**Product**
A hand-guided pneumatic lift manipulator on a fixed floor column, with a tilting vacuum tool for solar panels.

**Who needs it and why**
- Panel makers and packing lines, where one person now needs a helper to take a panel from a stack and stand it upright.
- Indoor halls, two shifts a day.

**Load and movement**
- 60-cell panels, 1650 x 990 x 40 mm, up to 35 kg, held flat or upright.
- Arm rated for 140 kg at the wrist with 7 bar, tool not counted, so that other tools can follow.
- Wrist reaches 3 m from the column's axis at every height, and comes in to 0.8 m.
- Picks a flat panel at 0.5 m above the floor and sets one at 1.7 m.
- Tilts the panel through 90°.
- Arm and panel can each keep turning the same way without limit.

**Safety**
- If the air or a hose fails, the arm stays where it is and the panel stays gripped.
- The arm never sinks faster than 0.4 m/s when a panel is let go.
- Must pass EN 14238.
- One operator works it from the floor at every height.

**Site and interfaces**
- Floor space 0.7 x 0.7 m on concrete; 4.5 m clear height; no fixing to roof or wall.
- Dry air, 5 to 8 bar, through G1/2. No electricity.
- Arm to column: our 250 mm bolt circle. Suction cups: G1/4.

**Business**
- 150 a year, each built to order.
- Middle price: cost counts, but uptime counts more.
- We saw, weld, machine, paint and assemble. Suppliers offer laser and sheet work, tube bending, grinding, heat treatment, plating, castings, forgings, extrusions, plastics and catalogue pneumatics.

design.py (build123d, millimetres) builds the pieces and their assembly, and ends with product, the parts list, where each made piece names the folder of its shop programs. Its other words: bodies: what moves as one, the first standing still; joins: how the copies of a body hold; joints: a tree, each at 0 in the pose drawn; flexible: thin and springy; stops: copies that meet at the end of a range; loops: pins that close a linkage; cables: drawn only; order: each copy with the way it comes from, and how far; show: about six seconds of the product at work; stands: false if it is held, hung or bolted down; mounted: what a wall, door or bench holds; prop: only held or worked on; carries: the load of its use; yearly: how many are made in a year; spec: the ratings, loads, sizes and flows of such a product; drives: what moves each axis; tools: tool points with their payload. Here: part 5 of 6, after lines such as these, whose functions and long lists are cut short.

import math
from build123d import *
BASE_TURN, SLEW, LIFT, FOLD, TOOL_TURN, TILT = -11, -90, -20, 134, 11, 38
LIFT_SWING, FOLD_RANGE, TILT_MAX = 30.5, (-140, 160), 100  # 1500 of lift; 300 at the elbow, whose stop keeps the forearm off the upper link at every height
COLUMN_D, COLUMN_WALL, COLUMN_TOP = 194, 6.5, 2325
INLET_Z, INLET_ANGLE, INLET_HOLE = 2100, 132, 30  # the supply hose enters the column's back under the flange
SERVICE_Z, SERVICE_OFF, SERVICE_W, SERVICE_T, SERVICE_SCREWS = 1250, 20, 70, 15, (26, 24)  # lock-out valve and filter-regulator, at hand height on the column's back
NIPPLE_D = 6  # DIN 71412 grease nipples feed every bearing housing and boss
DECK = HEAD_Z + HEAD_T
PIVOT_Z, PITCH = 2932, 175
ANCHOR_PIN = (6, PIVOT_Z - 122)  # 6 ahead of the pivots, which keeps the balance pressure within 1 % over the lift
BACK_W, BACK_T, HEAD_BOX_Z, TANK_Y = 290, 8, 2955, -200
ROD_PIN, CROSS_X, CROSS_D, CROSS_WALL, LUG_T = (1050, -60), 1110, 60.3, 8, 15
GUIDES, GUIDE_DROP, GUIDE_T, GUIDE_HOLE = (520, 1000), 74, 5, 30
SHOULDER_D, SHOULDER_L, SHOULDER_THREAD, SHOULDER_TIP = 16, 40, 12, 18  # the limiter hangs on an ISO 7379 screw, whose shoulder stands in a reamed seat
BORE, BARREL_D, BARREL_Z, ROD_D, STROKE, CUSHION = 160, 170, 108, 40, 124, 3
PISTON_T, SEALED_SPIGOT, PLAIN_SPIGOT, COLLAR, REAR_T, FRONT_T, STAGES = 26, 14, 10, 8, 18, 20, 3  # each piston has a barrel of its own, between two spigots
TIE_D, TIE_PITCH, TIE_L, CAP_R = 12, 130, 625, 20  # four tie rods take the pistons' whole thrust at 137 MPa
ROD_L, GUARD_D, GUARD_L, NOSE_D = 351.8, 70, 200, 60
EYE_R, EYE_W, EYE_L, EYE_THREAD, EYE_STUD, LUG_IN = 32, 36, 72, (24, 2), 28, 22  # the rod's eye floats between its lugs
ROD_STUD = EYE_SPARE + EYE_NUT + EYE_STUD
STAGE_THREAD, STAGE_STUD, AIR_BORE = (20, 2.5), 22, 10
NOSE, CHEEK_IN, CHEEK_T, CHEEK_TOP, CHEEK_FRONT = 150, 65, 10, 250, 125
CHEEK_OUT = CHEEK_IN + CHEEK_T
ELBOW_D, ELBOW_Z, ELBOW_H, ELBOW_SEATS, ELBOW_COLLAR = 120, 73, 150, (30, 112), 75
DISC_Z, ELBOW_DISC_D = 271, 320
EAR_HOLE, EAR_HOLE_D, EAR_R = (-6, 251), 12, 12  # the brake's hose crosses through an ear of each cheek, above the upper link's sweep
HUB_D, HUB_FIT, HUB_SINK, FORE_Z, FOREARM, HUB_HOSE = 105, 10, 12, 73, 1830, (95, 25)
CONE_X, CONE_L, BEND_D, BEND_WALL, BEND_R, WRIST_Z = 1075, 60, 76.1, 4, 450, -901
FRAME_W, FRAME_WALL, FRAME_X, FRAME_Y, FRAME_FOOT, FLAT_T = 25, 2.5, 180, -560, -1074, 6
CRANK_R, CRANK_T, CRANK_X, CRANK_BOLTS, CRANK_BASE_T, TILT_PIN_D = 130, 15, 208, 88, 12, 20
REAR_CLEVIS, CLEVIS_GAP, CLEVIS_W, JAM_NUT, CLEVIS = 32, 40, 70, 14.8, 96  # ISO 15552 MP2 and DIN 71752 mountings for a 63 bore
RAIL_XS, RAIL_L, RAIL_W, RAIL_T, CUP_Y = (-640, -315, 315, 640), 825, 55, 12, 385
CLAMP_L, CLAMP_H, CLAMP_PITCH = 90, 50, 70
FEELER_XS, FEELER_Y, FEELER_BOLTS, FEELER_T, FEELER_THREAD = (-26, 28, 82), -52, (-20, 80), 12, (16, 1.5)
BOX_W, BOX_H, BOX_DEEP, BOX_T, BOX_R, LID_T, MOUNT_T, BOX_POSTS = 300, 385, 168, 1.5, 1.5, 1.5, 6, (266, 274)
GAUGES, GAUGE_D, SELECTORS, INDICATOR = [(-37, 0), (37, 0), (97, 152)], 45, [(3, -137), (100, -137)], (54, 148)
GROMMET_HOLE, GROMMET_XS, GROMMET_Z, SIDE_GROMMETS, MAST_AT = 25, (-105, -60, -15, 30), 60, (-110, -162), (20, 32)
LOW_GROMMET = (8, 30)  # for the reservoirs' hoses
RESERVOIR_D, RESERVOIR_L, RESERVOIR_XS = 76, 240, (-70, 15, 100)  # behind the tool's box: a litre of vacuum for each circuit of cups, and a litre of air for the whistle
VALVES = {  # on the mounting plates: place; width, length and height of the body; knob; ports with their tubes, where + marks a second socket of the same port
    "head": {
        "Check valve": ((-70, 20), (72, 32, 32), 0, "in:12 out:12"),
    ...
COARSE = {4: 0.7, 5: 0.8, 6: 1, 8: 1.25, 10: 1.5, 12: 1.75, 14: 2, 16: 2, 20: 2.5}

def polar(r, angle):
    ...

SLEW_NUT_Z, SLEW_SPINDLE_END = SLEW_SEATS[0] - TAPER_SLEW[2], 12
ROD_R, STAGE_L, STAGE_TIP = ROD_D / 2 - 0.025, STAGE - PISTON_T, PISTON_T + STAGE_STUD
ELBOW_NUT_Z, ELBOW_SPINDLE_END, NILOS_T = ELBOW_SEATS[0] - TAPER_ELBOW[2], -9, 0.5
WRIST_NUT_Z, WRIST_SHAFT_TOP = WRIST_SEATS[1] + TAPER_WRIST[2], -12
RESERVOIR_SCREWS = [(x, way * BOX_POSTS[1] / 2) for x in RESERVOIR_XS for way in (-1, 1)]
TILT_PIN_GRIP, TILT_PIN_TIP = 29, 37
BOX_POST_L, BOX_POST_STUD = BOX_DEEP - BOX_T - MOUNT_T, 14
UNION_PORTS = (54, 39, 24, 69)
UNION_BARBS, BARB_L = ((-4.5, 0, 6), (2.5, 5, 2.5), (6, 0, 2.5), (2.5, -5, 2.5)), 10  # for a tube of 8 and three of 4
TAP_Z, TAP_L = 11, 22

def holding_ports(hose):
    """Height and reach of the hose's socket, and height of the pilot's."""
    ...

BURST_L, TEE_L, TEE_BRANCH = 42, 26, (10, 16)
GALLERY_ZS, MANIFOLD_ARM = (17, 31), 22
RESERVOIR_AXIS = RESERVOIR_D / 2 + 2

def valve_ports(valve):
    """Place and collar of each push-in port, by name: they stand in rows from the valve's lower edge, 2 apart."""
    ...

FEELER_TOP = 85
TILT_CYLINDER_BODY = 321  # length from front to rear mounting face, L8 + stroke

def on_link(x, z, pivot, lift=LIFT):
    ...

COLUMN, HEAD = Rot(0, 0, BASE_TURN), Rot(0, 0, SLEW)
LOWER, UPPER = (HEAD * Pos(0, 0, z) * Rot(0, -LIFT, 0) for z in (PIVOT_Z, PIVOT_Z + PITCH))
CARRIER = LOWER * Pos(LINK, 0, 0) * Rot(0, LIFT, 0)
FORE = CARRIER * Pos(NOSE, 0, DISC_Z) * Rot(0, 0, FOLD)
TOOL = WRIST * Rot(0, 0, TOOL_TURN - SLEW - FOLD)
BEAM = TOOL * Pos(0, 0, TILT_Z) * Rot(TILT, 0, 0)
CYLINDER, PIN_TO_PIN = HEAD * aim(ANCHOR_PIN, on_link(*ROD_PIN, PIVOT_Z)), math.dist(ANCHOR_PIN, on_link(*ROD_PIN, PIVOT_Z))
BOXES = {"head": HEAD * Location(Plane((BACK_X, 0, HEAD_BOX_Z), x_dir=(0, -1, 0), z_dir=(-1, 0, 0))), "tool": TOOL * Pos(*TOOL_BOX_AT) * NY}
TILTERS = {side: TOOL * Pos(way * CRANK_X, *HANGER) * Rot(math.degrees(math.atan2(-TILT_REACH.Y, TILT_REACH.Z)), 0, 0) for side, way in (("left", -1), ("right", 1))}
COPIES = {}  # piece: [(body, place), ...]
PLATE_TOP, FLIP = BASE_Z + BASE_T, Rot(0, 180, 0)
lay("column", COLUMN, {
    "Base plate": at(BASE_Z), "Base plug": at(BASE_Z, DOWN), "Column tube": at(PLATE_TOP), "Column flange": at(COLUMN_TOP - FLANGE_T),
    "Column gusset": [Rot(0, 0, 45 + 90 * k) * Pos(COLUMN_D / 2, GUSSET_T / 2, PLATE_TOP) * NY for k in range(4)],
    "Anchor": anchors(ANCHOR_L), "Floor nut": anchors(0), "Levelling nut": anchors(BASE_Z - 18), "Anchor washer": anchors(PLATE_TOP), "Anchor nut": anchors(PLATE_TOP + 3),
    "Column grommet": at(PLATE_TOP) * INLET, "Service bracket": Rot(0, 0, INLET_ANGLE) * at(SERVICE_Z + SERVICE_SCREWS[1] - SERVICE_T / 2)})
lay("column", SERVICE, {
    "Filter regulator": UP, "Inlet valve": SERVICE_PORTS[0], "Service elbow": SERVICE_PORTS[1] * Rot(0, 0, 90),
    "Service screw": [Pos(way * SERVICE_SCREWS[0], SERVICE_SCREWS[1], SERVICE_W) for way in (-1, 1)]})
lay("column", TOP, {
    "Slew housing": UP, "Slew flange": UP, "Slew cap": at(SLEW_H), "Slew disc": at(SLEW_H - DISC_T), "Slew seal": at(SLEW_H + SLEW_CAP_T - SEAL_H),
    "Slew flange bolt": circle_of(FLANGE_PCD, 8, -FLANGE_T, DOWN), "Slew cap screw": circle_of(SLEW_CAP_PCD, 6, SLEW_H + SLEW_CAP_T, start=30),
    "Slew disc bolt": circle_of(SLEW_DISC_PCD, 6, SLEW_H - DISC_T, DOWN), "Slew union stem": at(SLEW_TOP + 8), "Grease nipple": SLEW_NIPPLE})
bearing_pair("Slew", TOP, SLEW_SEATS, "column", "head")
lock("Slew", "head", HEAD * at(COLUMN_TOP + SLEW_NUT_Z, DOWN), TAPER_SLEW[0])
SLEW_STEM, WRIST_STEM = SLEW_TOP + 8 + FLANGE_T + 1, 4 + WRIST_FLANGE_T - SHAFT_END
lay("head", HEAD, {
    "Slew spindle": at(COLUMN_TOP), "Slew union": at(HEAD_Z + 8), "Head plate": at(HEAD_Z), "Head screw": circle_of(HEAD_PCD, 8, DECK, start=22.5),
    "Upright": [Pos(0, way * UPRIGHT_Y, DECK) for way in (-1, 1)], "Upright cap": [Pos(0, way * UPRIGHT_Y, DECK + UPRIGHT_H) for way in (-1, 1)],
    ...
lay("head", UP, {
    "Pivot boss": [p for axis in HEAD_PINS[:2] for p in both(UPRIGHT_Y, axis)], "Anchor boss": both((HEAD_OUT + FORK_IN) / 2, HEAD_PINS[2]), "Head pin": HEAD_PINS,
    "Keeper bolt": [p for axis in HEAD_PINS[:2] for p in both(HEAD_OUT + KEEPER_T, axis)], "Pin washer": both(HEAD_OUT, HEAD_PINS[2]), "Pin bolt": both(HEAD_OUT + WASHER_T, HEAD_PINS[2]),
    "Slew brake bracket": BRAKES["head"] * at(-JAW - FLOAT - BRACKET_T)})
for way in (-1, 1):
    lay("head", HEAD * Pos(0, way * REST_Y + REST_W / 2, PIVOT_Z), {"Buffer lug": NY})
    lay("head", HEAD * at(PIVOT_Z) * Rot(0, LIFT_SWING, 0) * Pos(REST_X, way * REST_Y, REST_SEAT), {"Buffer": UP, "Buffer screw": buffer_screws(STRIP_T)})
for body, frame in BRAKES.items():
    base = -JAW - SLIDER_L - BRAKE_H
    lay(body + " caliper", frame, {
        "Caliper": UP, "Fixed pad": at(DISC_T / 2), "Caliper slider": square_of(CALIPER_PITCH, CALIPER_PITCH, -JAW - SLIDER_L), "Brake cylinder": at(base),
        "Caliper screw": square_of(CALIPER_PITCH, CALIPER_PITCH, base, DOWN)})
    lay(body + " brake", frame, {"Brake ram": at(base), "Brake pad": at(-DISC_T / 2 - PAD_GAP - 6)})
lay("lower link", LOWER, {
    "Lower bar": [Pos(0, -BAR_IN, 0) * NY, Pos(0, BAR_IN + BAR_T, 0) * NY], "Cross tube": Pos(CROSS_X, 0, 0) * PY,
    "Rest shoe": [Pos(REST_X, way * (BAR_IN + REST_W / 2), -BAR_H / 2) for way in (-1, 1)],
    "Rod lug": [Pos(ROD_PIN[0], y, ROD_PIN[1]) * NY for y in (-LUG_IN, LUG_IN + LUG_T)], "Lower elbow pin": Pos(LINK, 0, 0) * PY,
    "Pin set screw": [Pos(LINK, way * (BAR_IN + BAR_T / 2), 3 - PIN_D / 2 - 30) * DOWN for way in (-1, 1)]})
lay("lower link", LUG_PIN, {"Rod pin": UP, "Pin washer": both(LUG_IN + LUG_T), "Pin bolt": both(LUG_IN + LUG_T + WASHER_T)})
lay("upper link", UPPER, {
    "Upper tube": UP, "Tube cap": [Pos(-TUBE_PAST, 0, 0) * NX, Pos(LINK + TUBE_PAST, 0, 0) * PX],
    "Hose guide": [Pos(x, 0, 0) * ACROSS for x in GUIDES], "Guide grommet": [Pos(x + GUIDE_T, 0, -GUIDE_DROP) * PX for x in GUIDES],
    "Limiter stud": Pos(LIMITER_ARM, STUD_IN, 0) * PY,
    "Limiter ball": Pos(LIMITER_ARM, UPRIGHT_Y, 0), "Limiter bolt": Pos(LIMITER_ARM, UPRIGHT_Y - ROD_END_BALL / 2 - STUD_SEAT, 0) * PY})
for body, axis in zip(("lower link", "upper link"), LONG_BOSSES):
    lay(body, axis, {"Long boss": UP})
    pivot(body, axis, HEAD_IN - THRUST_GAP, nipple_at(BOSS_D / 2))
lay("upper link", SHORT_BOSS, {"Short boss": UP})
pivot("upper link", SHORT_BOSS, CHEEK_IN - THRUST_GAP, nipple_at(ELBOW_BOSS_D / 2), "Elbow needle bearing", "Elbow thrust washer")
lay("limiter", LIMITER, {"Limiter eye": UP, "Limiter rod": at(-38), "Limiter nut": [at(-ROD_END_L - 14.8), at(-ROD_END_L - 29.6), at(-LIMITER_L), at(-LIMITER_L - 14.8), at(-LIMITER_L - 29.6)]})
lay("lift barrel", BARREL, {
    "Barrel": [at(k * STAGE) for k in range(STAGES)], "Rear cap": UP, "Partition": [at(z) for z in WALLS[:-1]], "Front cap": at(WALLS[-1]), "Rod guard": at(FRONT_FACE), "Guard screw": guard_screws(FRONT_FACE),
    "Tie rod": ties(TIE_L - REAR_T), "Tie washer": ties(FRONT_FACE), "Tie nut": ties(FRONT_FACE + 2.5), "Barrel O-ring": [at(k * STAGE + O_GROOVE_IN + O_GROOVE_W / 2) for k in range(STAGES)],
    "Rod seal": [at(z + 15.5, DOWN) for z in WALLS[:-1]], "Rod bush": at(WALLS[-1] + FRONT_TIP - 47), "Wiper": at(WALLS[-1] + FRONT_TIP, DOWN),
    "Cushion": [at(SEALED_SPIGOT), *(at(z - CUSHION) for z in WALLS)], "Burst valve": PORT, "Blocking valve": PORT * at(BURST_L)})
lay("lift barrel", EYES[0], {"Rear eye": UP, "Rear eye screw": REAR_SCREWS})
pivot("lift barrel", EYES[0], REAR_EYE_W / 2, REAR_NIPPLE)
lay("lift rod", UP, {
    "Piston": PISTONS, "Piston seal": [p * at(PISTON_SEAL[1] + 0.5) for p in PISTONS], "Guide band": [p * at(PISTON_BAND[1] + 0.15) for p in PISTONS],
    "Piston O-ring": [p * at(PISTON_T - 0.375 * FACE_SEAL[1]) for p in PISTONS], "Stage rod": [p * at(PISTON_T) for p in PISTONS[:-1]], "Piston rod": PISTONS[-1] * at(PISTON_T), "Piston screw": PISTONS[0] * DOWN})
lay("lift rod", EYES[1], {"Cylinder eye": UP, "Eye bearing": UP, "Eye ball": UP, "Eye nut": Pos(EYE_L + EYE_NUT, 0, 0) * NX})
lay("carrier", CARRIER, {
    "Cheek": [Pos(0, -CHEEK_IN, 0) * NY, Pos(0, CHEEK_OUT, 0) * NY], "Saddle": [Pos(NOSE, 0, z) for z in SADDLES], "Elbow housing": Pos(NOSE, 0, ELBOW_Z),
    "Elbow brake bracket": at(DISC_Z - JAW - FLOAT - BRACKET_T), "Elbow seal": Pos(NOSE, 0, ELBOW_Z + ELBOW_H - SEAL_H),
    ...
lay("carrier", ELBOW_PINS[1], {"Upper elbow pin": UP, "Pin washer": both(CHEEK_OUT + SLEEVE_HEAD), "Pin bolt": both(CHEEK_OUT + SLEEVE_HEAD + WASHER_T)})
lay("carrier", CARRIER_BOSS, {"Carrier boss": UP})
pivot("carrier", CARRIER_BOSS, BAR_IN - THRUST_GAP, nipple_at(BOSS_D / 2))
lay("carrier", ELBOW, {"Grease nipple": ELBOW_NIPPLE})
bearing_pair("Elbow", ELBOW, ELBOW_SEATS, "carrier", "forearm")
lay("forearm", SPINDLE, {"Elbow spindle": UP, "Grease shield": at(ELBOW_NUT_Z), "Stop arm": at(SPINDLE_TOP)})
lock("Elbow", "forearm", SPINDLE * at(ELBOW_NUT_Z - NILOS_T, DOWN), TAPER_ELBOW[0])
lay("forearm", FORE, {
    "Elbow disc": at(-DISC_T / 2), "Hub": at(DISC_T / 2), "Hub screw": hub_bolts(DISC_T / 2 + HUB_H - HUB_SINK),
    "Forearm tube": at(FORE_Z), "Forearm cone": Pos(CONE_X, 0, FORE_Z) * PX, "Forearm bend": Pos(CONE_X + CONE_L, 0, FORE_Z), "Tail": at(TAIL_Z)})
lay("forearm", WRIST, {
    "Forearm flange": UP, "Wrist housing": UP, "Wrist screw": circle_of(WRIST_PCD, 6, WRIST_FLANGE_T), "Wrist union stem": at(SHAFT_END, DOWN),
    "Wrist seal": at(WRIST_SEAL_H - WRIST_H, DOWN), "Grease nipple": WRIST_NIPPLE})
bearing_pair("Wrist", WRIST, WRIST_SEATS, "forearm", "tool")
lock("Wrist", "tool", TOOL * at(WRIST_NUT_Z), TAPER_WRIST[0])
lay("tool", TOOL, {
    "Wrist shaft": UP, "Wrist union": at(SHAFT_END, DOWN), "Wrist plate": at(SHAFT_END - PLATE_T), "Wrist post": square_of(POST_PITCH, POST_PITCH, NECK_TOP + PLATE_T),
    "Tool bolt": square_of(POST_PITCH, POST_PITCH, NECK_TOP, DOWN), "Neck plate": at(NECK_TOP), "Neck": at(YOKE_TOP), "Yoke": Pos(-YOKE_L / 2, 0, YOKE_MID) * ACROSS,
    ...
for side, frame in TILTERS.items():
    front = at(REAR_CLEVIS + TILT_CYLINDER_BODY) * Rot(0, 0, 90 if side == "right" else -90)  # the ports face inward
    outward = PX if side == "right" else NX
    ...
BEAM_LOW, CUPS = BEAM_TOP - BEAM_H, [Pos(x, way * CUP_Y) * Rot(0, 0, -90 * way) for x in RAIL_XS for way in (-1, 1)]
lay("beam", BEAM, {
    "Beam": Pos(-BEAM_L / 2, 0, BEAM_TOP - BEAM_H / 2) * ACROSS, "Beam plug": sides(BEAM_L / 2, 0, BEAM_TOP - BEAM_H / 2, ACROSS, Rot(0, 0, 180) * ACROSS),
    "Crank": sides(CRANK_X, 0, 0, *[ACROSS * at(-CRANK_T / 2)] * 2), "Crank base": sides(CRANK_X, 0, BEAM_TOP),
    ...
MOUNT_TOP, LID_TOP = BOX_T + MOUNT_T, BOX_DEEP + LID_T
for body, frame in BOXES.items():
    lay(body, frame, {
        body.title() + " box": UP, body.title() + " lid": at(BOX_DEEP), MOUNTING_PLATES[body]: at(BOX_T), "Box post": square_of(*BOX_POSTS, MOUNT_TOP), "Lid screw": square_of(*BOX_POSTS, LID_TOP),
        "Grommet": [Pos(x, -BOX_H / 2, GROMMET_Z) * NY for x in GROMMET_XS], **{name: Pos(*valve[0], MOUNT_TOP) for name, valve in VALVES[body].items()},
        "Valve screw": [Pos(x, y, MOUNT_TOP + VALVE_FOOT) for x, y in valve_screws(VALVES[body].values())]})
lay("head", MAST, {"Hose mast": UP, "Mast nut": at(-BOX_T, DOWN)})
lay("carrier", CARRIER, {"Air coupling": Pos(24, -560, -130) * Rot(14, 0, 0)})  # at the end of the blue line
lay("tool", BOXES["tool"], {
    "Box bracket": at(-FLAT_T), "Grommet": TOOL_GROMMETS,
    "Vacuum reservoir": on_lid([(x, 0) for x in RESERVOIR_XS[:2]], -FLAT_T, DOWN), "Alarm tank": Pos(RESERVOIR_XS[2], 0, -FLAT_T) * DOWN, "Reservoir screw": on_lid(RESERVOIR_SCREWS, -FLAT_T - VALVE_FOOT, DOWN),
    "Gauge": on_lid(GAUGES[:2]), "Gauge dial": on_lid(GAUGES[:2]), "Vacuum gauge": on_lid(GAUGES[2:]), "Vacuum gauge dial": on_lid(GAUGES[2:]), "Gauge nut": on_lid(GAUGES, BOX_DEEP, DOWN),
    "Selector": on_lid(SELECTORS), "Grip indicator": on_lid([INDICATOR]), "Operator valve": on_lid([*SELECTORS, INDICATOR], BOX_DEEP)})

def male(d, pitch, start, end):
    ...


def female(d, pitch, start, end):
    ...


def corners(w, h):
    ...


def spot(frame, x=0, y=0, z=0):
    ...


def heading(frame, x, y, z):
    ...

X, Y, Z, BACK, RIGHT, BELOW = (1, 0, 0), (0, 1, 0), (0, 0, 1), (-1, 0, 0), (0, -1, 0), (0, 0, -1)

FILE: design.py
#   Supply  one inlet: lock-out valve and filter-regulator on the column, slew union, check valve, head manifold with the tank; arm bundle, wrist union, tool manifold.
#           The blue line on the mast is a take-off for an air gun, and ends in a self-sealing coupling.
#   Hands   the upper and the lower stations are alike, so that one set is between 0.9 and 2.1 m at every height: grip on the left; start, and stop below it, on the right.
#           The two grip buttons are piped in parallel, each through the other's exhaust port, and so are the start buttons; the stop buttons are in series.
#   Run     start, or the run valve's own air through the hold valve, passes the start valve, both stop buttons, the lid's left selector (a lock) and the supply monitor (over 4.4 bar),
#           and holds the run valve open. Whatever breaks this loop, only start closes it again. The run valve alone feeds the tilt valve and its lever, and the run line up the arm,
#           which passes the pilot monitor (balance pressure over 3.4 bar) and holds the blocking valve and both brakes open.
#   Stop    the run valve vents: the blocking valve shuts the lift cylinder both ways, the pilot check valves shut the tilt cylinders, and the springs clamp the discs. The cups keep their vacuum.
#           For service the arm is lowered on its buffers; then the inlet is locked, the tank vented by the blue line and the cylinder by the blocking valve's bleed, which frees its pins.
#   Lift    the selector valve passes the no-load regulator's pressure (3.5 bar), or the balance regulator's (3.9 with the panel, 4.25 with 35 kg) through the load limiter (4.3), up the arm.
#           The booster fills and vents the three pistons to it, through the blocking valve, the burst valve and the hollow rods. The throttle on its exhaust keeps the arm's sinking to 0.35 m/s.
#   Grip    a left button sends one pulse to the release valve, which then feeds the twin ejector. The four inner cups (left vacuum valve) and the four outer cups (right vacuum valve)
#           are two circuits, each centred on the panel, with its own check valve, reservoir and switch. Panel feeler and both switches in series open the grip valve: the grip is proven,
#           the indicator shows green, and the load memory selects the loaded pressure, until the release valve resets it.
#   Guard   the vacuum guard opens the hold valve only while the memory is at empty or the grip is proven. Low vacuum or a lost panel thus stops the machine, with its balance kept;
#           the load is then brought down with start held. Under 65 % in either circuit the whistle sounds, for a minute on its own tank, which a check valve keeps full when the supply fails.
#   Let go  a left button and start, held together, put the selector valve to no-load, and the arm settles. While the load hangs, the throttle keeps its pressure in the cylinder. Only when the load sensor
#           has found under 3.65 bar there for 2 s, on the cylinder's side of the blocking valve, does the set-down valve reset the release valve: the vacuum valves shut the reservoirs
#           and open the cups to the air, and the whistle is muted. The run line feeds the load sensor, so nothing lets go at stop.
#   Tilt    the lever of the middle left station pilots the tilt valve, unless the lid's right selector locks it; each port of both cylinders has a flow control with a pilot check valve,
#           which a tube from the tee at the cylinder's other port opens.
BLACK, BLUE = "black rubber", "#3f6fb5 plastic"


def via(body, frame, *points):
    """Points (x, y, z, and the heading's x, y, z) of a hose on one body."""
    return [[body, spot(frame, *p[:3]), heading(frame, *p[3:])] for p in points]


def port(copy, *p):
    """Where a hose leaves a copy, in that copy's coordinates."""
    name, _, number = copy.rpartition("-")
    return via(*COPIES[name][int(number) - 1], p)


def back(points):
    return [[body, p, [-v for v in way]] for body, p, way in reversed(points)]


def hose(d, *legs, finish=BLACK):
    return {"d": d, "finish": finish, "through": [p for leg in legs for p in leg]}


def box_end(body, end):
    """A tube's end in a box, and the way it leaves there: "Valve port", or a point with its heading."""
    if isinstance(end, str):
        name, _, mouth = end.rpartition(" ")
        (x, y), (_, _, tall), _, _ = valve = VALVES[body][name]
        dx, dy, _ = valve_ports(valve)[mouth]
        end = (x + dx, y + dy, MOUNT_TOP + tall + 8, *Z)
    return Vector(end[:3]), Vector(end[3:])


def in_box(body, d, a, b, crown):
    """A tube rises from each end, and crosses the valves at the crown's height."""
    ends, r = [box_end(body, end) for end in (a, b)], 3 * d
    rises = [[(p, way)] if way.Z else [(p, way), (p + way * r + Vector(0, 0, r), Vector(Z))] for p, way in ends]
    p, q = (Vector(rise[-1][0].X, rise[-1][0].Y, crown) for rise in rises)
    across = (q - p).normalized()
    top = [(p + across * r, across), (q - across * r, across)] if (q - p).length > 3 * r else [((p + q) / 2, across)]
    return via(body, BOXES[body], *((*at, *way) for at, way in (*rises[0], *top, *((at, -way) for at, way in reversed(rises[1])))))


def below(k, dx=0, dz=0):
    """Just inside a grommet in a box's bottom."""
    return GROMMET_XS[k] + dx, 8 - BOX_H / 2, GROMMET_Z + dz, *Y


def behind(dx=0, dz=0):
    return LOW_GROMMET[0] + dx, 8 - BOX_H / 2, LOW_GROMMET[1] + dz, *Y


def core(k, n):
    """One of the six 4 mm cores of a sleeve."""
    return below(k, *polar(4.5, 60 * n))


def beside(k, dy=0, dz=0):
    return BOX_W / 2 - 8, SIDE_GROMMETS[k] + dy, GROMMET_Z + dz, *BACK


def out_of(body, end):
    p, way = box_end(body, end)
    return via(body, BOXES[body], (*p, *-way), (*(p - way * 16), *-way))


def leaving(body, d, valve, end, crown):
    return in_box(body, d, valve, end, crown) + out_of(body, end)[1:]


def gauge_port(k):
    return *GAUGES[k], LID_TOP - 38, *BELOW


def operator_port(where, way):
    return where[0], where[1] + 9 * way, BOX_DEEP - 48, *BELOW


def gland(copy, way):
    return port(copy, 0, way * ((135 if "Double" in copy else 84) / 2 + 12), 25, 0, way, 0)


def cross_port(copy, x, y):
    return port(copy, MANIFOLD_ARM * x, MANIFOLD_ARM * y, GALLERY_ZS[x > 0 and "cross" in copy], x, y, 0)


def cup_feed(circuit, side):
    """The hose of the inner (0) or outer (1) cups to the left (0) or right (1) rails. One of each circuit's two ends in the tee for its vacuum switch."""
    way, step, tee = 2 * side - 1, 9 * circuit, TEE_L * (circuit == side)
    x, z = RAIL_XS[2] - MANIFOLD_ARM - tee, BEAM_LOW + CLAMP_H + GALLERY_ZS[circuit]
    return hose(8, leaving("tool", 8, f"{('Left', 'Right')[circuit]} vacuum valve cups{'+' * side}", below(3, 4 * way, 8 * circuit - 4), 106 + step),
                via("tool", TOOL, (-170, -250 + 10 * way, -385 - step, 1, 0.6, 0), (way * (128 - step) - 10, -50, -460, 0.1 * way, 0.2, -1), (way * (135 - step), -45, -760, *BELOW)),
                via("beam", BEAM, (way * (112 - step), 48, 30, 0, 0.1, -1), (way * 165, 52 + step, -53, way, 0.2, 0), (way * (x - 62), 62 + step, -48, way, 0, 0.25), (way * (x - 26), 26, z, 0.2 * way, -1, 0.25),
                    (way * x, 0, z, way, 0, 0)))


def elbow_port(copy, d=8):
    return port(copy, 2.5 * d, 0, 1.5 * d + 1, *X)


def holding_port(copy, d, pilot=False):
    side, reach, top = holding_ports(d)
    return port(copy, 0, 0, top, *Z) if pilot else port(copy, reach, 0, side, *X)


def feeler_port(copy, way):
    return port(copy, 7.2 * way, 0, FEELER_TOP - 10, way, 0, 0)


def along_arm():
    return [*via("head", HEAD, (-150, 80, 2690, 1, -0.7, -0.4), (-100, 48, 2678, 1, -0.2, 0), (-55, 50, 2735, *Z), (-55, 50, 2950, *Z), (5, 40, 3008, 1, -0.1, 0)),
            *via("upper link", UPPER, (250, 20, -92, *X), *((x + 2.5, -3, -GUIDE_DROP, *X) for x in GUIDES), (1250, 0, -92, *X))]


BOX_TUBES = {  # diameter, from, to; the cores of a bundle begin where its sleeve ends
    "head": [(10, (MAST_AT[0], BOX_H / 2 - 14, MAST_AT[1], *RIGHT), "Head manifold mast"), (12, "Check valve out", "Head manifold in"), (8, "Head manifold arm", below(0, -3)),
             (12, "Head manifold booster", "Lift booster in"), (6, "Head manifold brake", "Brake pilot valve in"), (12, "Lift booster exhaust", "Lowering throttle in"),
             (4, below(0, 2.5, 4.5), "Pilot monitor sense"), (4, "Pilot monitor sense+", "Lift booster pilot"),  # balance pressure
             (4, below(0, 2.5, -4.5), "Pilot monitor in"), (4, "Pilot monitor brake", "Brake pilot valve pilot"), (4, "Pilot monitor sensor", "Load sensor in"),  # run
             (4, "Load sensor out", below(0, 5))],  # landed
    "tool": [
        # the arm's bundle: supply, balance pressure, run, landed
        (8, beside(0, 3), "Tool manifold in"), (4, "Selector valve out", beside(0, -2.5, 4.5)), (4, "Run valve arm", beside(0, -2.5, -4.5)), (4, beside(0, -5), "Set-down valve landed"),
        # balance: the second side sleeve goes to the balance regulator and back
        (6, "Tool manifold empty", "No-load regulator in"), (6, "No-load regulator out", "Selector valve empty"),
        (4, "Tool manifold load", beside(1, 3)), (4, beside(1, -3), "Load limiter in"), (4, "Load limiter out", "Selector valve loaded"),
        # the left sleeve: feed, either left button, grip proven; the tilt lever's feed, up and down
        (4, "Tool manifold stations", core(0, 0)), (4, core(0, 1), "Two-hand valve left"), (4, core(0, 2), "Load memory set"),
        (4, operator_port(SELECTORS[1], -1), core(0, 3)), (4, core(0, 4), "Tilt valve up"), (4, core(0, 5), "Tilt valve down"),
        # the right sleeve: either start button; out through both stop buttons, and back
        (4, core(1, 0), "Start valve start"), (4, "Start valve out", core(1, 2)), (4, core(1, 4), operator_port(SELECTORS[0], -1)),
        # run
        (4, operator_port(SELECTORS[0], 1), "Supply monitor in"), (4, "Tool manifold monitor", "Supply monitor sense"), (4, "Supply monitor out", "Run valve pilot"), (8, "Tool manifold run", "Run valve in"),
        (4, "Run valve hold", "Hold valve run"), (4, "Vacuum guard out", "Hold valve safe"), (4, "Hold valve out", "Start valve hold"),
        (8, "Run valve tilt", "Tilt valve in"), (4, "Run valve lever", operator_port(SELECTORS[1], 1)),
        # grip
        (4, "Two-hand valve left+", "Grip pulse valve in"), (4, "Grip pulse valve out", "Release valve grip"), (6, "Tool manifold release", "Release valve in"), (6, "Release valve out", "Ejector in"),
        *((d, f"{name} {side}", f"{side.title()} vacuum valve {mouth}") for side in ("left", "right") for d, name, mouth in ((8, "Ejector", "ejector"), (4, "Release valve", "pilot"), (4, "Vacuum alarm", "alarm"))),
        (4, "Tool manifold memory", "Load memory in"), (4, "Load memory loaded", "Selector valve pilot"), (4, "Load memory empty", "Vacuum guard empty"),
        (4, "Load memory set+", "Vacuum guard proven"), (4, "Vacuum guard proven+", operator_port(INDICATOR, -1)),
        # let go
        (4, "Start valve start+", "Two-hand valve start"), (4, "Two-hand valve out", "Selector valve settle"), (4, "Two-hand valve out+", "Set-down valve command"),
        (4, "Set-down valve out", "Release valve release"), (4, "Release valve memory", "Load memory reset"),
        # whistle and gauges
        (4, "Tool manifold alarm", "Alarm check valve in"), (4, "Alarm check valve out", "Vacuum alarm in"), (4, "Release valve alarm", "Vacuum alarm mute"),
        (4, "Tool manifold gauge", gauge_port(0)), (4, "Selector valve gauge", gauge_port(1)), (4, "Vacuum alarm gauge", gauge_port(2))]}
WRIST_SLEEVE, CUP_FEEDS = (-82, -45, -203), ["Vacuum tee-1", "Vacuum cross-1", "Vacuum cross-2", "Vacuum tee-2"]
CABLES = [
    # This hose is plugged into the union's stem, fed down through the column's flange and drawn out of the grommet.
    hose(12, elbow_port("Service elbow-1", 12), via("column", COLUMN * Rot(0, 0, INLET_ANGLE), (COLUMN_D / 2 + 25, 15, SERVICE_Z + 350, *Z), (COLUMN_D / 2 + 45, 0, PLATE_TOP + INLET_Z - 45, *Z),
                                                    (COLUMN_D / 2, 0, PLATE_TOP + INLET_Z, *BACK), (60, 0, PLATE_TOP + INLET_Z, *BACK), (0, 0, PLATE_TOP + INLET_Z + 60, *Z)),
         back(port("Slew union stem-1", 0, 0, -SLEW_STEM, *BELOW)), finish=BLUE),
    hose(12, leaving("head", 12, "Check valve in", below(2, -3), 148), via("head", HEAD, (-110, 8, 2672, *X), (-72, 0, 2637, *BELOW)), back(port("Slew union-1", -36, 0, UNION_PORTS[0], *BACK)), finish=BLUE),
    hose(12, leaving("head", 12, "Lift booster out", below(1, -3.5), 135), via("head", HEAD, (-100, 28, 2690, 1, -0.2, -0.3), (-35, 14, 2662, 1, -0.2, 0)), back(holding_port("Blocking valve-1", 12))),
    hose(4, leaving("head", 4, "Pilot monitor block", below(2, 6.5, -2.5), 105), via("head", HEAD, (-100, -6, 2698, *X), (-60, -8, 2735, 0.3, 0, 1)), back(holding_port("Blocking valve-1", 12, pilot=True)), finish=BLUE),
    hose(4, leaving("head", 4, "Load sensor cylinder", below(2, 6.5, 2.5), 110), via("head", HEAD, (-100, -12, 2686, 1, -0.3, 0), (-20, -62, 2700, 1, -0.1, 0.4)),
         back(port("Blocking valve-1", 0, TAP_L, TAP_Z, *Y)), finish=BLUE),
    hose(8, leaving("head", 8, "Head manifold tank", below(3, 4), 122), via("head", HEAD, (-158, -100, 2690, *RIGHT), (-110, -200, 2780, 0.3, 0, 1), (-50, TANK_Y, 2850, *X)), back(port("Air tank-1", 0, 0, 236, *Z))),
    hose(6, leaving("head", 6, "Brake pilot valve slew", below(3, -4), 105), via("head", HEAD, (-175, -75, 2680, -0.2, -0.5, -1), (-195, -80, 2636, 0, 0.3, -1)), back(port("Brake cylinder-1", 0, -44, 18, *RIGHT))),
    hose(16, out_of("head", below(0)), along_arm(), via("carrier", CARRIER, (-10, 0, 72, 1, 0, -0.45), (NOSE - 48, 0, ELBOW_Z + ELBOW_SPINDLE_END - 48, *X)),
         via("forearm", FORE, (0, 0, ELBOW_Z + ELBOW_SPINDLE_END - DISC_Z, *Z), (0, 0, 47, *Z), (50, 0, HUB_HOSE[0], *X), (400, 0, FORE_Z, *X), (CONE_X, 0, FORE_Z, *X),
             *((FOREARM - BEND_R + x, 0, FORE_Z - BEND_R + z, z, 0, -x) for x, z in (polar(BEND_R, angle) for angle in range(90, -1, -15)))), back(port("Wrist union stem-1", 0, 0, -WRIST_STEM - BARB_L, *BELOW))),
    hose(6, leaving("head", 6, "Brake pilot valve elbow", below(1, 6.5), 112), via("head", HEAD, (-100, -20, 2695, *X), (-60, -30, 2740, *Z), (-60, -30, 2950, *Z), (5, -20, 3010, *X)),
         via("upper link", UPPER, (250, -12, -88, *X), *((x + dx, 9, -GUIDE_DROP, *X) for x in GUIDES for dx in (-20, 25)), (1250, 70, -40, 1, 0.2, 0.5)), via("carrier", CARRIER, (-48, CHEEK_OUT + 13, 284, *X), (-22, CHEEK_OUT + 13, 266, *BELOW))),
    hose(6, via("carrier", CARRIER, *((EAR_HOLE[0], y, EAR_HOLE[1], *RIGHT) for y in (CHEEK_IN, -CHEEK_OUT - 4)), (10, -135, 215, 0.6, -0.6, -0.8), (75, -158, 172, 1, 0.1, -0.1)),
         back(port("Brake cylinder-2", 0, -44, 18, *RIGHT))),
    hose(10, port("Hose mast-1", 0, 0, 150, *Z), via("head", HEAD, (170, -20, 3345, *X)),
         via("upper link", UPPER, (490, -35, 215, 0.5, -0.1, -1), (560, -62, 0, 0.3, 0, -1), (760, -45, -85, *X), (GUIDES[1], -42, -92, *X), (1270, 20, -112, 1, 0.2, -0.2)),
         via("carrier", CARRIER, (-75, 30, 20, 0.3, 0, -1), (-30, 30, -130, 0, -0.3, -1), (0, -85, -275, *RIGHT), (0, -240, -195, 0, -0.6, 1), (12, -235, -95, *Y), (24, -208, -190, 0, -0.3, -1), (24, -390, -345, *RIGHT)),
         back(port("Air coupling-1", 0, 0, 0, *BELOW)), finish=BLUE),
    *(hose(d, in_box(body, d, a, b, crown + 3 * (k % 4)), finish=BLUE) for body, crown in (("head", 128), ("tool", 100)) for k, (d, a, b) in enumerate(BOX_TUBES[body])),
    *(hose(d, port("Wrist union-1", -36, 0, z, *BACK), via("tool", TOOL, (WRIST_SLEEVE[0] + dx, WRIST_SLEEVE[1], WRIST_SLEEVE[2] + dz, *RIGHT)))
      for d, z, (dx, dz) in zip((4, 8, 4, 4), UNION_PORTS, ((2, -6), (0, 0), (0, 6), (-2, -6)))),
    hose(16, via("tool", TOOL, (*WRIST_SLEEVE, *RIGHT), (-62, -225, -232, *RIGHT)), back(out_of("tool", beside(0)))),
    hose(12, out_of("tool", beside(1)), via("tool", TOOL, (-40, -200, -325, 0.6, 1, -0.4), (110, -75, -385, 1, 0, -0.8), (140, -80, -480, 0, -0.3, -1), (130, -260, -590, *RIGHT), (103, -540, -545, *RIGHT)),
         back(port("Balance regulator-1", 0, 67.5, 25, *Y))),
    hose(16, out_of("tool", below(0)), via("tool", TOOL, (-345, -350, -400, 0.6, -1, 0), (-240, -520, -372, 0.3, -1, 0)), back(gland("Single station-1", 1))),
    hose(16, out_of("tool", below(1)), via("tool", TOOL, (-275, -290, -395, *X), (-100, -270, -368, *X), (90, -290, -385, 1, -0.4, 0), (225, -480, -378, 0.1, -1, 0.2), (216, -560, -359, 0, -1, 0.1)), back(gland("Double station-1", 1))),
    *(hose(d, gland(a, -1), back(gland(b, 1))) for d, a, b in ((20, "Single station-1", "Tilt station-1"), (14, "Tilt station-1", "Single station-2"), (14, "Double station-1", "Double station-2"))),
    hose(4, gland("Single station-2", -1), via("tool", TOOL, (-165, -590, -1050, 1, 0, 0.6), (-125, -580, -1010, *X), (-75, -570, -1075, *X), (-10, -560, -1015, *X), (95, -570, -1012, *X), (165, -590, -1062, *X)),
         back(gland("Double station-2", -1)), finish=BLUE),
    *(hose(8, leaving("tool", 8, "Tilt valve " + mouth, below(2, dx, dz), 104), via("tool", TOOL, *points), back(port(f"Pilot tee-{k + 1}", TEE_L, 0, 0, *X))) for k, (mouth, dx, dz, points) in enumerate((
        ("rod-1", -4, -4, [(-215, -215, -440, 1, 0.5, -0.5), (-150, -175, -560, 0, 0.2, -1)]), ("cap-1", -4, 4, [(-215, -265, -420, 1, 0.3, -0.2)]),
        ("rod-2", 4, -4, [(-200, -250, -395, 1, 0.2, 0), (0, -215, -400, *X), (135, -185, -520, 0.1, 0.1, -1)]), ("cap-2", 4, 4, [(-200, -285, -405, *X), (90, -250, -417, 1, 0.3, 0)])))),
    *(hose(4, port(f"Pilot tee-{k + 1}", TEE_BRANCH[0], 0, TEE_BRANCH[1], *Z), via(f"{side} tilt barrel", TILTERS[side], (inward * (110 - 12 * end), 8 * end, REAR_CLEVIS + TILT_CYLINDER_BODY / 2, 0, 0, 2 * end - 1)),
           back(holding_port(f"Tilt port elbow-{k + 2 - 2 * end}", 8, pilot=True))) for k, (side, inward, end) in enumerate((("left", 1, 0), ("left", 1, 1), ("right", -1, 0), ("right", -1, 1)))),
    *(hose(d, leaving("tool", d, valve, behind(dx, dz), 106), via("tool", BOXES["tool"], *points), back(port(tank, 0, RESERVOIR_L / 2 + 10, RESERVOIR_AXIS, *Y))) for d, valve, tank, dx, dz, points in (
        (8, "Left vacuum valve reservoir", "Vacuum reservoir-1", -4, -2, [(-30, -250, -8, -1, 0, -1)]), (8, "Right vacuum valve reservoir", "Vacuum reservoir-2", 4, -2, [(13, -250, -8, *BELOW)]),
        (4, "Alarm check valve tank", "Alarm tank-1", 0, 5, [(28, -262, -8, 0.4, 0, -1), (60, -205, -46, 0.4, 1, 0)]))),
    *(cup_feed(circuit, side) for circuit in (0, 1) for side in (0, 1)),

    *(hose(8, cross_port(CUP_FEEDS[k], 1, 0), via("beam", BEAM, (RAIL_XS[k] + 50, 90, 35, 0.2, 1, 0.5), ((RAIL_XS[k] + RAIL_XS[k + 1]) / 2, 190, 80, *X), (RAIL_XS[k + 1] - 50, 90, 35, 0.2, -1, -0.5)),
           back(cross_port(CUP_FEEDS[k + 1], 1, 0))) for k in (0, 2)),
    *(hose(8, cross_port(CUP_FEEDS[k // 2], 0, (2 * (k % 2) - 1) * (-1) ** (k // 2)), back(elbow_port(f"Stem elbow-{k + 1}"))) for k in range(len(CUPS))),
    *(hose(4, port(f"Pilot tee-{k + 5}", TEE_BRANCH[0], 0, TEE_BRANCH[1], *Z), via("beam", BEAM, (way * 245, -42, -30, -way, 0, -0.2), (way * 135, -38, -30, -way, 0, 0.2), (FEELER_XS[k] + 35 * way, -32, 58, -way, -0.4, 0.6)),
           back(port(f"Vacuum switch-{k + 1}", 0, 0, FEELER_TOP, *Z))) for k, way in enumerate((-1, 1))),
    *(hose(4, port("Grip valve-1", 0, 42, z, *Y), back(gland("Tilt station-1", -1)), finish=BLUE) for z in (12, 30)),
    hose(4, port("Grip valve-1", 0, -42, 30, *RIGHT), via("tool", TOOL, (-220, -556, -850, 0, 0.3, -1), (-200, -500, -884, 0.5, 1, -0.1), (-60, -330, -890, 0.6, 1, 0)), via("beam", BEAM, (115, -80, 40, 0.3, 1, -0.3)), back(feeler_port("Panel feeler-1", 1)), finish=BLUE),
    *(hose(4, feeler_port(a, -1), back(feeler_port(b, 1)), finish=BLUE) for a, b in (("Panel feeler-1", "Vacuum switch-2"), ("Vacuum switch-2", "Vacuum switch-1"))),
    hose(4, feeler_port("Vacuum switch-1", -1), via("beam", BEAM, (-62, -80, 42, -0.3, -1, 0.4)), via("tool", TOOL, (-120, -330, -880, -0.4, -1, 0), (-200, -505, -870, -0.3, -1, 0), (-204, -556, -846, 0, -0.3, 1)),
         back(port("Grip valve-1", 0, -42, 12, *RIGHT)), finish=BLUE),
]

LIFT_RANGE = [-LIFT_SWING - LIFT, LIFT_SWING - LIFT]
STROKE_RANGE = [math.dist(ANCHOR_PIN, on_link(*ROD_PIN, PIVOT_Z, way * LIFT_SWING)) - PIN_TO_PIN for way in (-1, 1)]
SIDE_ON = {"wrist": 69}  # to fold right in, the panel is turned side-on to the column
LIFT_FORCE = 0.7 * math.pi / 4 * (STAGES * BORE**2 - (STAGES - 1) * ROD_D**2)  # 40.5 kN at 7 bar; the arm's end travels 12.1 times the stroke, with 3.3 kN
TILT_TORQUE = round(2 * 1682 * CRANK_R * math.cos(math.radians(TILT_MAX / 2)) / 1000, -1)  # both cylinders pulling, 6 bar, at the ends of the tilt
PAYLOAD = 140
CUP_LOAD = 35  # at the alarm's 65 % vacuum, eight cups of 184 N hold it upright, at a friction of 0.5, with a safety factor of 2.15; one circuit alone, at its 75 % vacuum, holds 425 N upright and 850 N flat

product = {
    "name": "Pneumatic column manipulator with a vacuum tool for solar panels",
    "yearly": 150,
    "pieces": {
        "Base plate": {"folder": "base_plate", "material": "structural steel S355", "finish": "#23262e paint"},
        "Column gusset": {"folder": "column_gusset", "material": "structural steel S355", "finish": "#23262e paint"},
        "Column tube": {"folder": "column_tube", "material": "structural steel S355", "finish": "#23262e paint"},
        "Column flange": {"folder": "column_flange", "material": "structural steel S355", "finish": "#23262e paint"},
        "Service bracket": {"folder": "service_bracket", "material": "structural steel S355", "finish": "#23262e paint"},
        "Back plate": {"folder": "back_plate", "material": "structural steel S355", "finish": "#23262e paint", "threads": [*(female(6, 1, (x, HEAD_BOX_Z - DECK + y, 0), (x, HEAD_BOX_Z - DECK + y, BACK_T)) for x, y in corners(*BOX_POSTS))]},
        "Slew brake bracket": {"folder": "slew_brake_bracket", "material": "structural steel S355", "finish": "#23262e paint"},
        "Slew housing": {"folder": "slew_housing", "material": "structural steel S355", "finish": "#e8541e paint"},
        "Slew flange": {"folder": "slew_flange", "material": "structural steel S355", "finish": "#e8541e paint"},
        "Slew cap": {"folder": "slew_cap", "material": "structural steel S355", "finish": "#e8541e paint"},
        "Head plate": {"folder": "head_plate", "material": "structural steel S355", "finish": "#e8541e paint"},
        "Upright": {"folder": "upright", "material": "structural steel S355", "finish": "#e8541e paint"},
        "Upright cap": {"folder": "upright_cap", "material": "structural steel S355", "finish": "#e8541e paint"},
        "Head gusset": {"folder": "head_gusset", "material": "structural steel S355", "finish": "#e8541e paint"},
        "Side gusset": {"folder": "side_gusset", "material": "structural steel S355", "finish": "#e8541e paint"},
        "Pivot boss": {"folder": "pivot_boss", "material": "structural steel S355", "finish": "#e8541e paint"},
        "Anchor boss": {"folder": "anchor_boss", "material": "structural steel S355", "finish": "#e8541e paint"},
        "Limiter shelf": {"folder": "limiter_shelf", "material": "structural steel S355", "finish": "#e8541e paint"},
        "Limiter cheek": {"folder": "limiter_cheek", "material": "structural steel S355", "finish": "#e8541e paint"},
        "Buffer lug": {"folder": "buffer_lug", "material": "structural steel S355", "finish": "#e8541e paint"},
        "Upper tube": {"folder": "upper_tube", "material": "structural steel S355", "finish": "#e8541e paint"},
        "Tube cap": {"folder": "tube_cap", "material": "structural steel S355", "finish": "#e8541e paint"},
        "Long boss": {"folder": "long_boss", "material": "structural steel S355", "finish": "#e8541e paint"},
        "Short boss": {"folder": "short_boss", "material": "structural steel S355", "finish": "#e8541e paint"},
        "Carrier boss": {"folder": "carrier_boss", "material": "structural steel S355", "finish": "#e8541e paint"},
        "Limiter stud": {"folder": "limiter_stud", "material": "structural steel S355", "finish": "#e8541e paint"},
        "Hose guide": {"folder": "hose_guide", "material": "structural steel S355", "finish": "#e8541e paint"},
        "Lower bar": {"folder": "lower_bar", "material": "structural steel S355", "finish": "#e8541e paint"},
        "Rest shoe": {"folder": "rest_shoe", "material": "structural steel S355", "finish": "#e8541e paint"},
        "Cross tube": {"folder": "cross_tube", "material": "structural steel S355", "finish": "#e8541e paint"},
        "Rod lug": {"folder": "rod_lug", "material": "structural steel S355", "finish": "#e8541e paint"},
        "Cheek": {"folder": "cheek", "material": "structural steel S355", "finish": "#e8541e paint"},
        "Saddle": {"folder": "saddle", "material": "structural steel S355", "finish": "#e8541e paint"},
        "Stop bridge": {"folder": "stop_bridge", "material": "structural steel S355", "finish": "#e8541e paint"},
        "Stop post": {"folder": "stop_post", "material": "structural steel S355", "finish": "#e8541e paint"},
        "Elbow housing": {"folder": "elbow_housing", "material": "structural steel S355", "finish": "#e8541e paint"},
        "Cover post": {"folder": "cover_post", "material": "structural steel S355", "finish": "#e8541e paint"},
        "Elbow brake bracket": {"folder": "elbow_brake_bracket", "material": "structural steel S355", "finish": "#e8541e paint"},
        "Hub": {"folder": "hub", "material": "structural steel S355", "finish": "#e8541e paint"},
        "Forearm tube": {"folder": "forearm_tube", "material": "structural steel S355", "finish": "#e8541e paint"},
        "Forearm cone": {"folder": "forearm_cone", "material": "structural steel S355", "finish": "#e8541e paint"},
        "Forearm bend": {"folder": "forearm_bend", "material": "structural steel S355", "finish": "#e8541e paint"},
        "Forearm flange": {"folder": "forearm_flange", "material": "structural steel S355", "finish": "#e8541e paint"},
        "Tail": {"folder": "tail", "material": "structural steel S355", "finish": "#e8541e paint"},
        "Neck plate": {"folder": "neck_plate", "material": "structural steel S355", "finish": "#e8541e paint"},
        "Neck": {"folder": "neck", "material": "structural steel S355", "finish": "#e8541e paint"},
        "Yoke": {"folder": "yoke", "material": "structural steel S355", "finish": "#e8541e paint"},
        "Leg": {"folder": "leg", "material": "structural steel S355", "finish": "#e8541e paint"},
        "Leg foot": {"folder": "leg_foot", "material": "structural steel S355", "finish": "#e8541e paint"},
        "Hanger": {"folder": "hanger", "material": "structural steel S355", "finish": "#e8541e paint"},
        "Frame rail": {"folder": "frame_rail", "material": "structural steel S355", "finish": "#e8541e paint"},
        "Left post": {"folder": "left_post", "material": "structural steel S355", "finish": "#e8541e paint"},
        "Right post": {"folder": "right_post", "material": "structural steel S355", "finish": "#e8541e paint"},
        "Frame arm": {"folder": "frame_arm", "material": "structural steel S355", "finish": "#e8541e paint"},
        "Frame brace": {"folder": "frame_brace", "material": "structural steel S355", "finish": "#e8541e paint"},
        "Handle foot": {"folder": "handle_foot", "material": "structural steel S355", "finish": "#e8541e paint"},
        "Crossbar": {"folder": "crossbar", "material": "structural steel S355", "finish": "#e8541e paint"},
        "Regulator tab": {"folder": "regulator_tab", "material": "structural steel S355", "finish": "#e8541e paint"},
        "Box bracket": {"folder": "box_bracket", "material": "structural steel S355", "finish": "#e8541e paint", "threads": [*(female(6, 1, (x, y, 0), (x, y, FLAT_T)) for x, y in corners(*BOX_POSTS) + RESERVOIR_SCREWS)]},
        "Crank": {"folder": "crank", "material": "structural steel S355", "finish": "#e8541e paint"},
        "Crank base": {"folder": "crank_base", "material": "structural steel S355", "finish": "#e8541e paint"},
        "Slew disc": {"folder": "slew_disc", "material": "structural steel S355", "finish": "blackened steel"},
        "Elbow disc": {"folder": "elbow_disc", "material": "structural steel S355", "finish": "blackened steel"},
        "Stop arm": {"folder": "stop_arm", "material": "structural steel S355", "finish": "zinc steel"},
        "Elbow cover": {"folder": "elbow_cover", "material": "stainless steel 304", "finish": "stainless steel"},
        "Cover floor": {"folder": "cover_floor", "material": "stainless steel 304", "finish": "stainless steel"},
        "Slew spindle": {"folder": "slew_spindle", "material": "alloy steel 42CrMo4", "finish": "steel", "threads": [male(80, 2, SLEW_SPINDLE_END, SLEW_NUT_Z)]},
        "Elbow spindle": {"folder": "elbow_spindle", "material": "alloy steel 42CrMo4", "finish": "steel", "threads": [male(60, 2, ELBOW_SPINDLE_END, ELBOW_NUT_Z)]},
        "Slew spacer": {"folder": "slew_spacer", "material": "structural steel S355", "finish": "steel"},
        "Elbow spacer": {"folder": "elbow_spacer", "material": "structural steel S355", "finish": "steel"},
        "Wrist spacer": {"folder": "wrist_spacer", "material": "structural steel S355", "finish": "steel"},
        "Head pin": {"folder": "head_pin", "material": "case-hardening steel 16MnCr5", "finish": "ground steel"},
        "Upper elbow pin": {"folder": "upper_elbow_pin", "material": "case-hardening steel 16MnCr5", "finish": "ground steel"},
        "Lower elbow pin": {"folder": "lower_elbow_pin", "material": "case-hardening steel 16MnCr5", "finish": "ground steel"},
        "Rod pin": {"folder": "rod_pin", "material": "case-hardening steel 16MnCr5", "finish": "ground steel"},
        "Keeper bar": {"folder": "keeper_bar", "material": "mild steel S235", "finish": "zinc steel"},
        "Pin washer": {"folder": "pin_washer", "material": "mild steel S235", "finish": "zinc steel"},
        "Wrist plate": {"folder": "wrist_plate", "material": "mild steel S235", "finish": "zinc steel"},
        "Beam spacer": {"folder": "beam_spacer", "material": "mild steel S235", "finish": "zinc steel"},
        "Wrist post": {"folder": "wrist_post", "material": "structural steel S355", "finish": "zinc steel"},
        "Caliper slider": {"folder": "caliper_slider", "material": "structural steel S355", "finish": "zinc steel"},
        "Drift sleeve": {"folder": "drift_sleeve", "material": "steel C45", "finish": "zinc steel"},
        "Tilt pin": {"folder": "tilt_pin", "material": "steel C45", "finish": "zinc steel", "threads": [male(16, 2, -TILT_PIN_GRIP - TILT_PIN_TIP, -TILT_PIN_GRIP - 12)]},
        "Piston screw": {"folder": "piston_screw", "material": "steel C45", "finish": "zinc steel", "threads": [male(*STAGE_THREAD, -STAGE_TIP, 2 - PISTON_T)]},
        "Wrist shaft": {"folder": "wrist_shaft", "material": "steel C45", "finish": "zinc steel", "threads": [male(40, 1.5, WRIST_SHAFT_TOP, WRIST_NUT_Z)]},
        "Mounting plate": {"folder": "mounting_plate", "material": "aluminium 5052-H32", "finish": "aluminium"},
        "Head mounting plate": {"folder": "head_mounting_plate", "material": "aluminium 5052-H32", "finish": "aluminium"},
        "Box post": {"folder": "box_post", "material": "free-cutting steel 11SMnPb30", "finish": "zinc steel", "threads": [male(6, 1, -BOX_POST_STUD, -2)]},
        "Cylinder eye": {"folder": "cylinder_eye", "material": "steel C45", "finish": "blackened steel", "threads": [female(*EYE_THREAD, (EYE_L, 0, 0), (EYE_L - EYE_STUD - 3, 0, 0))]},
        "Rear eye": {"folder": "rear_eye", "material": "aluminium 6061-T6", "finish": "anodised aluminium"},
        "Stage rod": {"folder": "stage_rod", "material": "steel C45", "finish": "chrome", "threads": [male(*STAGE_THREAD, STAGE_L + STAGE_TIP, STAGE_L + PISTON_T - 2), female(*STAGE_THREAD, 0, STAGE_STUD + 4)]},
        "Piston rod": {"folder": "piston_rod", "material": "steel C45", "finish": "chrome", "threads": [male(*EYE_THREAD, ROD_L + ROD_STUD, ROD_L + 4), female(*STAGE_THREAD, 0, STAGE_STUD + 4)]},
        "Barrel": {"folder": "barrel", "material": "aluminium 6061-T6", "finish": "anodised aluminium"},
        "Rear cap": {"folder": "rear_cap", "material": "aluminium 6061-T6", "finish": "anodised aluminium", "threads": [*(female(TIE_D, COARSE[TIE_D], (x, y, -REAR_T), (x, y, 0)) for x, y in corners(TIE_PITCH, TIE_PITCH))]},
        "Front cap": {"folder": "front_cap", "material": "aluminium 6061-T6", "finish": "anodised aluminium"},
        "Wrist housing": {"folder": "wrist_housing", "material": "aluminium 6061-T6", "finish": "anodised aluminium"},
        "Feeler plate": {"folder": "feeler_plate", "material": "aluminium 5052-H32", "finish": "anodised aluminium", "threads": [*(female(*FEELER_THREAD, (x, FEELER_Y, 0), (x, FEELER_Y, FEELER_T)) for x in FEELER_XS)]},
        "Cup rail": {"folder": "cup_rail", "material": "aluminium 5052-H32", "finish": "anodised aluminium"},
        "Partition": {"folder": "partition", "material": "aluminium 6061-T6", "finish": "aluminium"},
        "Piston": {"folder": "piston", "material": "aluminium 6061-T6", "finish": "aluminium"},
        "Handle": {"folder": "handle", "material": "aluminium 6063-T6", "finish": "aluminium"},
        "Caliper": {"folder": "caliper", "material": "aluminium 6063-T6", "finish": "anodised aluminium"},
        "Beam": {"folder": "beam", "material": "aluminium 6063-T6", "finish": "anodised aluminium"},
        "Rail clamp": {"folder": "rail_clamp", "material": "aluminium 6063-T6", "finish": "anodised aluminium"},
        "Thrust washer": {"folder": "thrust_washer", "material": "phosphor bronze", "finish": "bronze"},
        "Elbow thrust washer": {"folder": "elbow_thrust_washer", "material": "phosphor bronze", "finish": "bronze"},
        "Rod guard": {"folder": "rod_guard", "material": "acetal (POM)", "finish": "black plastic"},
        "Cushion": {"folder": "cushion", "material": "rubber NBR", "finish": "black rubber"},
        "Tool box": {"folder": "tool_box", "material": "steel DC01", "finish": "#d5d6da paint"},
        "Head box": {"folder": "head_box", "material": "steel DC01", "finish": "#d5d6da paint"},
        "Tool lid": {"folder": "tool_lid", "material": "steel DC01", "finish": "#d5d6da paint"},
        "Head lid": {"folder": "head_lid", "material": "steel DC01", "finish": "#d5d6da paint"},
        "Anchor": {"bought": "ROD M20x110"},
        "Limiter rod": {"bought": "ROD M16x430"},
        "Tie rod": {"bought": "ROD M12x625"},
        "Slew flange bolt": {"bought": "ISO4017 M16x40"},
        "Limiter bolt": {"bought": "shoulder screw 16 x 40, M12, ISO 7379, 12.9", "material": "alloy steel", "finish": "blackened steel", "grams": 108, "threads": [male(SHOULDER_THREAD, 1.75, -4, -SHOULDER_TIP)]},
        "Slew cap screw": {"bought": "ISO10642 M8x25"},
        "Slew disc bolt": {"bought": "ISO4017 M8x20"},
        "Head screw": {"bought": "ISO4762 M14x40"},
        "Keeper bolt": {"bought": "ISO4017 M10x30"},
        "Keeper screw": {"bought": "ISO4762 M8x12"},
        "Pin bolt": {"bought": "ISO4017 M10x20"},
        "Caliper screw": {"bought": "ISO4762 M6x100"},
        "Pin set screw": {"bought": "ISO4026 M6x30"},
        "Sleeve set screw": {"bought": "ISO4026 M5x20"},
        "Guard screw": {"bought": "ISO7380 M5x10"},
        "Cheek screw": {"bought": "ISO7380 M8x10"},
        "Upright screw": {"bought": "ISO7380 M8x40"},
        "Service screw": {"bought": "ISO4762 M6x80"},
        "Rear eye screw": {"bought": "ISO4762 M10x30"},
        "Cover screw": {"bought": "ISO7380 M6x10"},
        "Brake valve screw": {"bought": "ISO4762 M5x35"},
        "Station screw": {"bought": "ISO4762 M5x35"},
        "Grip valve screw": {"bought": "ISO4762 M5x35"},
        "Hub screw": {"bought": "ISO4762 M12x160"},
        "Wrist screw": {"bought": "ISO4762 M8x30"},
        "Tool bolt": {"bought": "ISO4017 M10x120"},
        "Handle top screw": {"bought": "ISO7380 M8x40"},
        "Handle foot screw": {"bought": "ISO7380 M8x20"},
        "Regulator screw": {"bought": "ISO4762 M5x12"},
        "Beam bolt": {"bought": "ISO4017 M8x65"},
        "Clamp screw": {"bought": "ISO4762 M8x60"},
        "Clevis screw": {"bought": "ISO4762 M8x25"},
        "Lid screw": {"bought": "ISO7380 M6x12"},
        "Valve screw": {"bought": "ISO4762 M5x10"},
        "Reservoir screw": {"bought": "ISO4762 M6x10"},
        "Buffer screw": {"bought": "ISO4762 M6x16"},
        "Floor nut": {"bought": "ISO4032 M20"},
        "Levelling nut": {"bought": "ISO4032 M20"},
        "Anchor nut": {"bought": "ISO4032 M20"},
        "Limiter nut": {"bought": "ISO4032 M16"},
        "Tie nut": {"bought": "ISO4032 M12"},
        "Eye nut": {"bought": "ISO4035 M24x2"},
        "Beam nut": {"bought": "ISO7040 M8"},
        "Clevis nut": {"bought": "ISO4032 M16x1.5"},
        "Feeler nut": {"bought": "ISO4035 M16x1.5"},
        "Mast nut": {"bought": "ISO4035 M16x1.5"},
        "Stem nut": {"bought": "ISO4032 M14x1.5"},
        "Tilt pin nut": {"bought": "ISO7040 M16"},
        "Anchor washer": {"bought": "ISO7089 M20"},
        "Hanger washer": {"bought": "ISO7089 M16"},
        "Tie washer": {"bought": "ISO7089 M12"},
        "Piston O-ring": {"bought": "ORING 26x2", "material": "rubber NBR", "finish": "black rubber"},
        "Pin clip": {"bought": "DIN6799 12"},
        "Barrel O-ring": {"bought": "ORING 153x4", "material": "rubber NBR", "finish": "black rubber"},
        "Slew bearing cup": {"bought": "taper roller bearing 30216, 80 x 140 x 28.25", "material": "bearing steel 100Cr6", "finish": "ground steel", "grams": 528},
        "Slew bearing cone": {"bought": "taper roller bearing 30216, 80 x 140 x 28.25", "material": "bearing steel 100Cr6", "finish": "ground steel", "grams": 1072},
        "Slew nut": {"bought": "shaft nut KM16, M80 x 2, DIN 981", "material": "steel", "finish": "blackened steel", "grams": 400, "threads": [female(80, 2, 0, 15)]},
        "Slew tab washer": {"bought": "tab washer MB16, DIN 5406", "material": "steel", "finish": "steel", "grams": 46},
        "Elbow bearing cup": {"bought": "taper roller bearing 32012, 60 x 95 x 23", "material": "bearing steel 100Cr6", "finish": "ground steel", "grams": 190},
        "Elbow bearing cone": {"bought": "taper roller bearing 32012, 60 x 95 x 23", "material": "bearing steel 100Cr6", "finish": "ground steel", "grams": 400},
        "Elbow nut": {"bought": "shaft nut KM12, M60 x 2, DIN 981", "material": "steel", "finish": "blackened steel", "grams": 170, "threads": [female(60, 2, 0, 11)]},
        "Elbow tab washer": {"bought": "tab washer MB12, DIN 5406", "material": "steel", "finish": "steel", "grams": 25},
        "Wrist bearing cup": {"bought": "taper roller bearing 32008, 40 x 68 x 19", "material": "bearing steel 100Cr6", "finish": "ground steel", "grams": 90},
        "Wrist bearing cone": {"bought": "taper roller bearing 32008, 40 x 68 x 19", "material": "bearing steel 100Cr6", "finish": "ground steel", "grams": 180},
        "Wrist nut": {"bought": "shaft nut KM8, M40 x 1.5, DIN 981", "material": "steel", "finish": "blackened steel", "grams": 85, "threads": [female(40, 1.5, 0, 9)]},
        "Wrist tab washer": {"bought": "tab washer MB8, DIN 5406", "material": "steel", "finish": "steel", "grams": 12},
        "Needle bearing": {"bought": "drawn cup needle bearing HK3038, 30 x 37 x 38", "material": "bearing steel 100Cr6", "finish": "ground steel", "grams": 76},
        "Elbow needle bearing": {"bought": "drawn cup needle bearing HK4038, 40 x 47 x 38", "material": "bearing steel 100Cr6", "finish": "ground steel", "grams": 100},
        "Eye bearing": {"bought": "spherical plain bearing GE30 C, 30 x 47 x 22, PTFE lined, 166 kN static", "material": "bearing steel 100Cr6", "finish": "ground steel", "grams": 75},
        "Eye ball": {"bought": "spherical plain bearing GE30 C, 30 x 47 x 22, PTFE lined, 166 kN static", "material": "bearing steel 100Cr6", "finish": "chrome", "grams": 75},
        "Grease nipple": {"bought": "grease nipple M6, DIN 71412 A, straight", "material": "zinc steel", "finish": "zinc steel", "grams": 3.1, "threads": [male(NIPPLE_D, 1, 0, -5.5)]},
        "Slew seal": {"bought": "shaft seal 130 x 150 x 10", "material": "rubber NBR", "finish": "black rubber", "grams": 65},
        "Elbow seal": {"bought": "shaft seal 75 x 95 x 10", "material": "rubber NBR", "finish": "black rubber", "grams": 40},
        "Wrist seal": {"bought": "shaft seal 50 x 68 x 8", "material": "rubber NBR", "finish": "black rubber", "grams": 20},
        "Grease shield": {"bought": "Nilos grease shield 32012 AV, for the taper roller bearing 32012", "material": "zinc steel", "finish": "zinc steel", "grams": 22},
        "Piston seal": {"bought": "pneumatic piston lip seal 160 x 145 x 7", "material": "rubber NBR", "finish": "black rubber", "grams": 22},
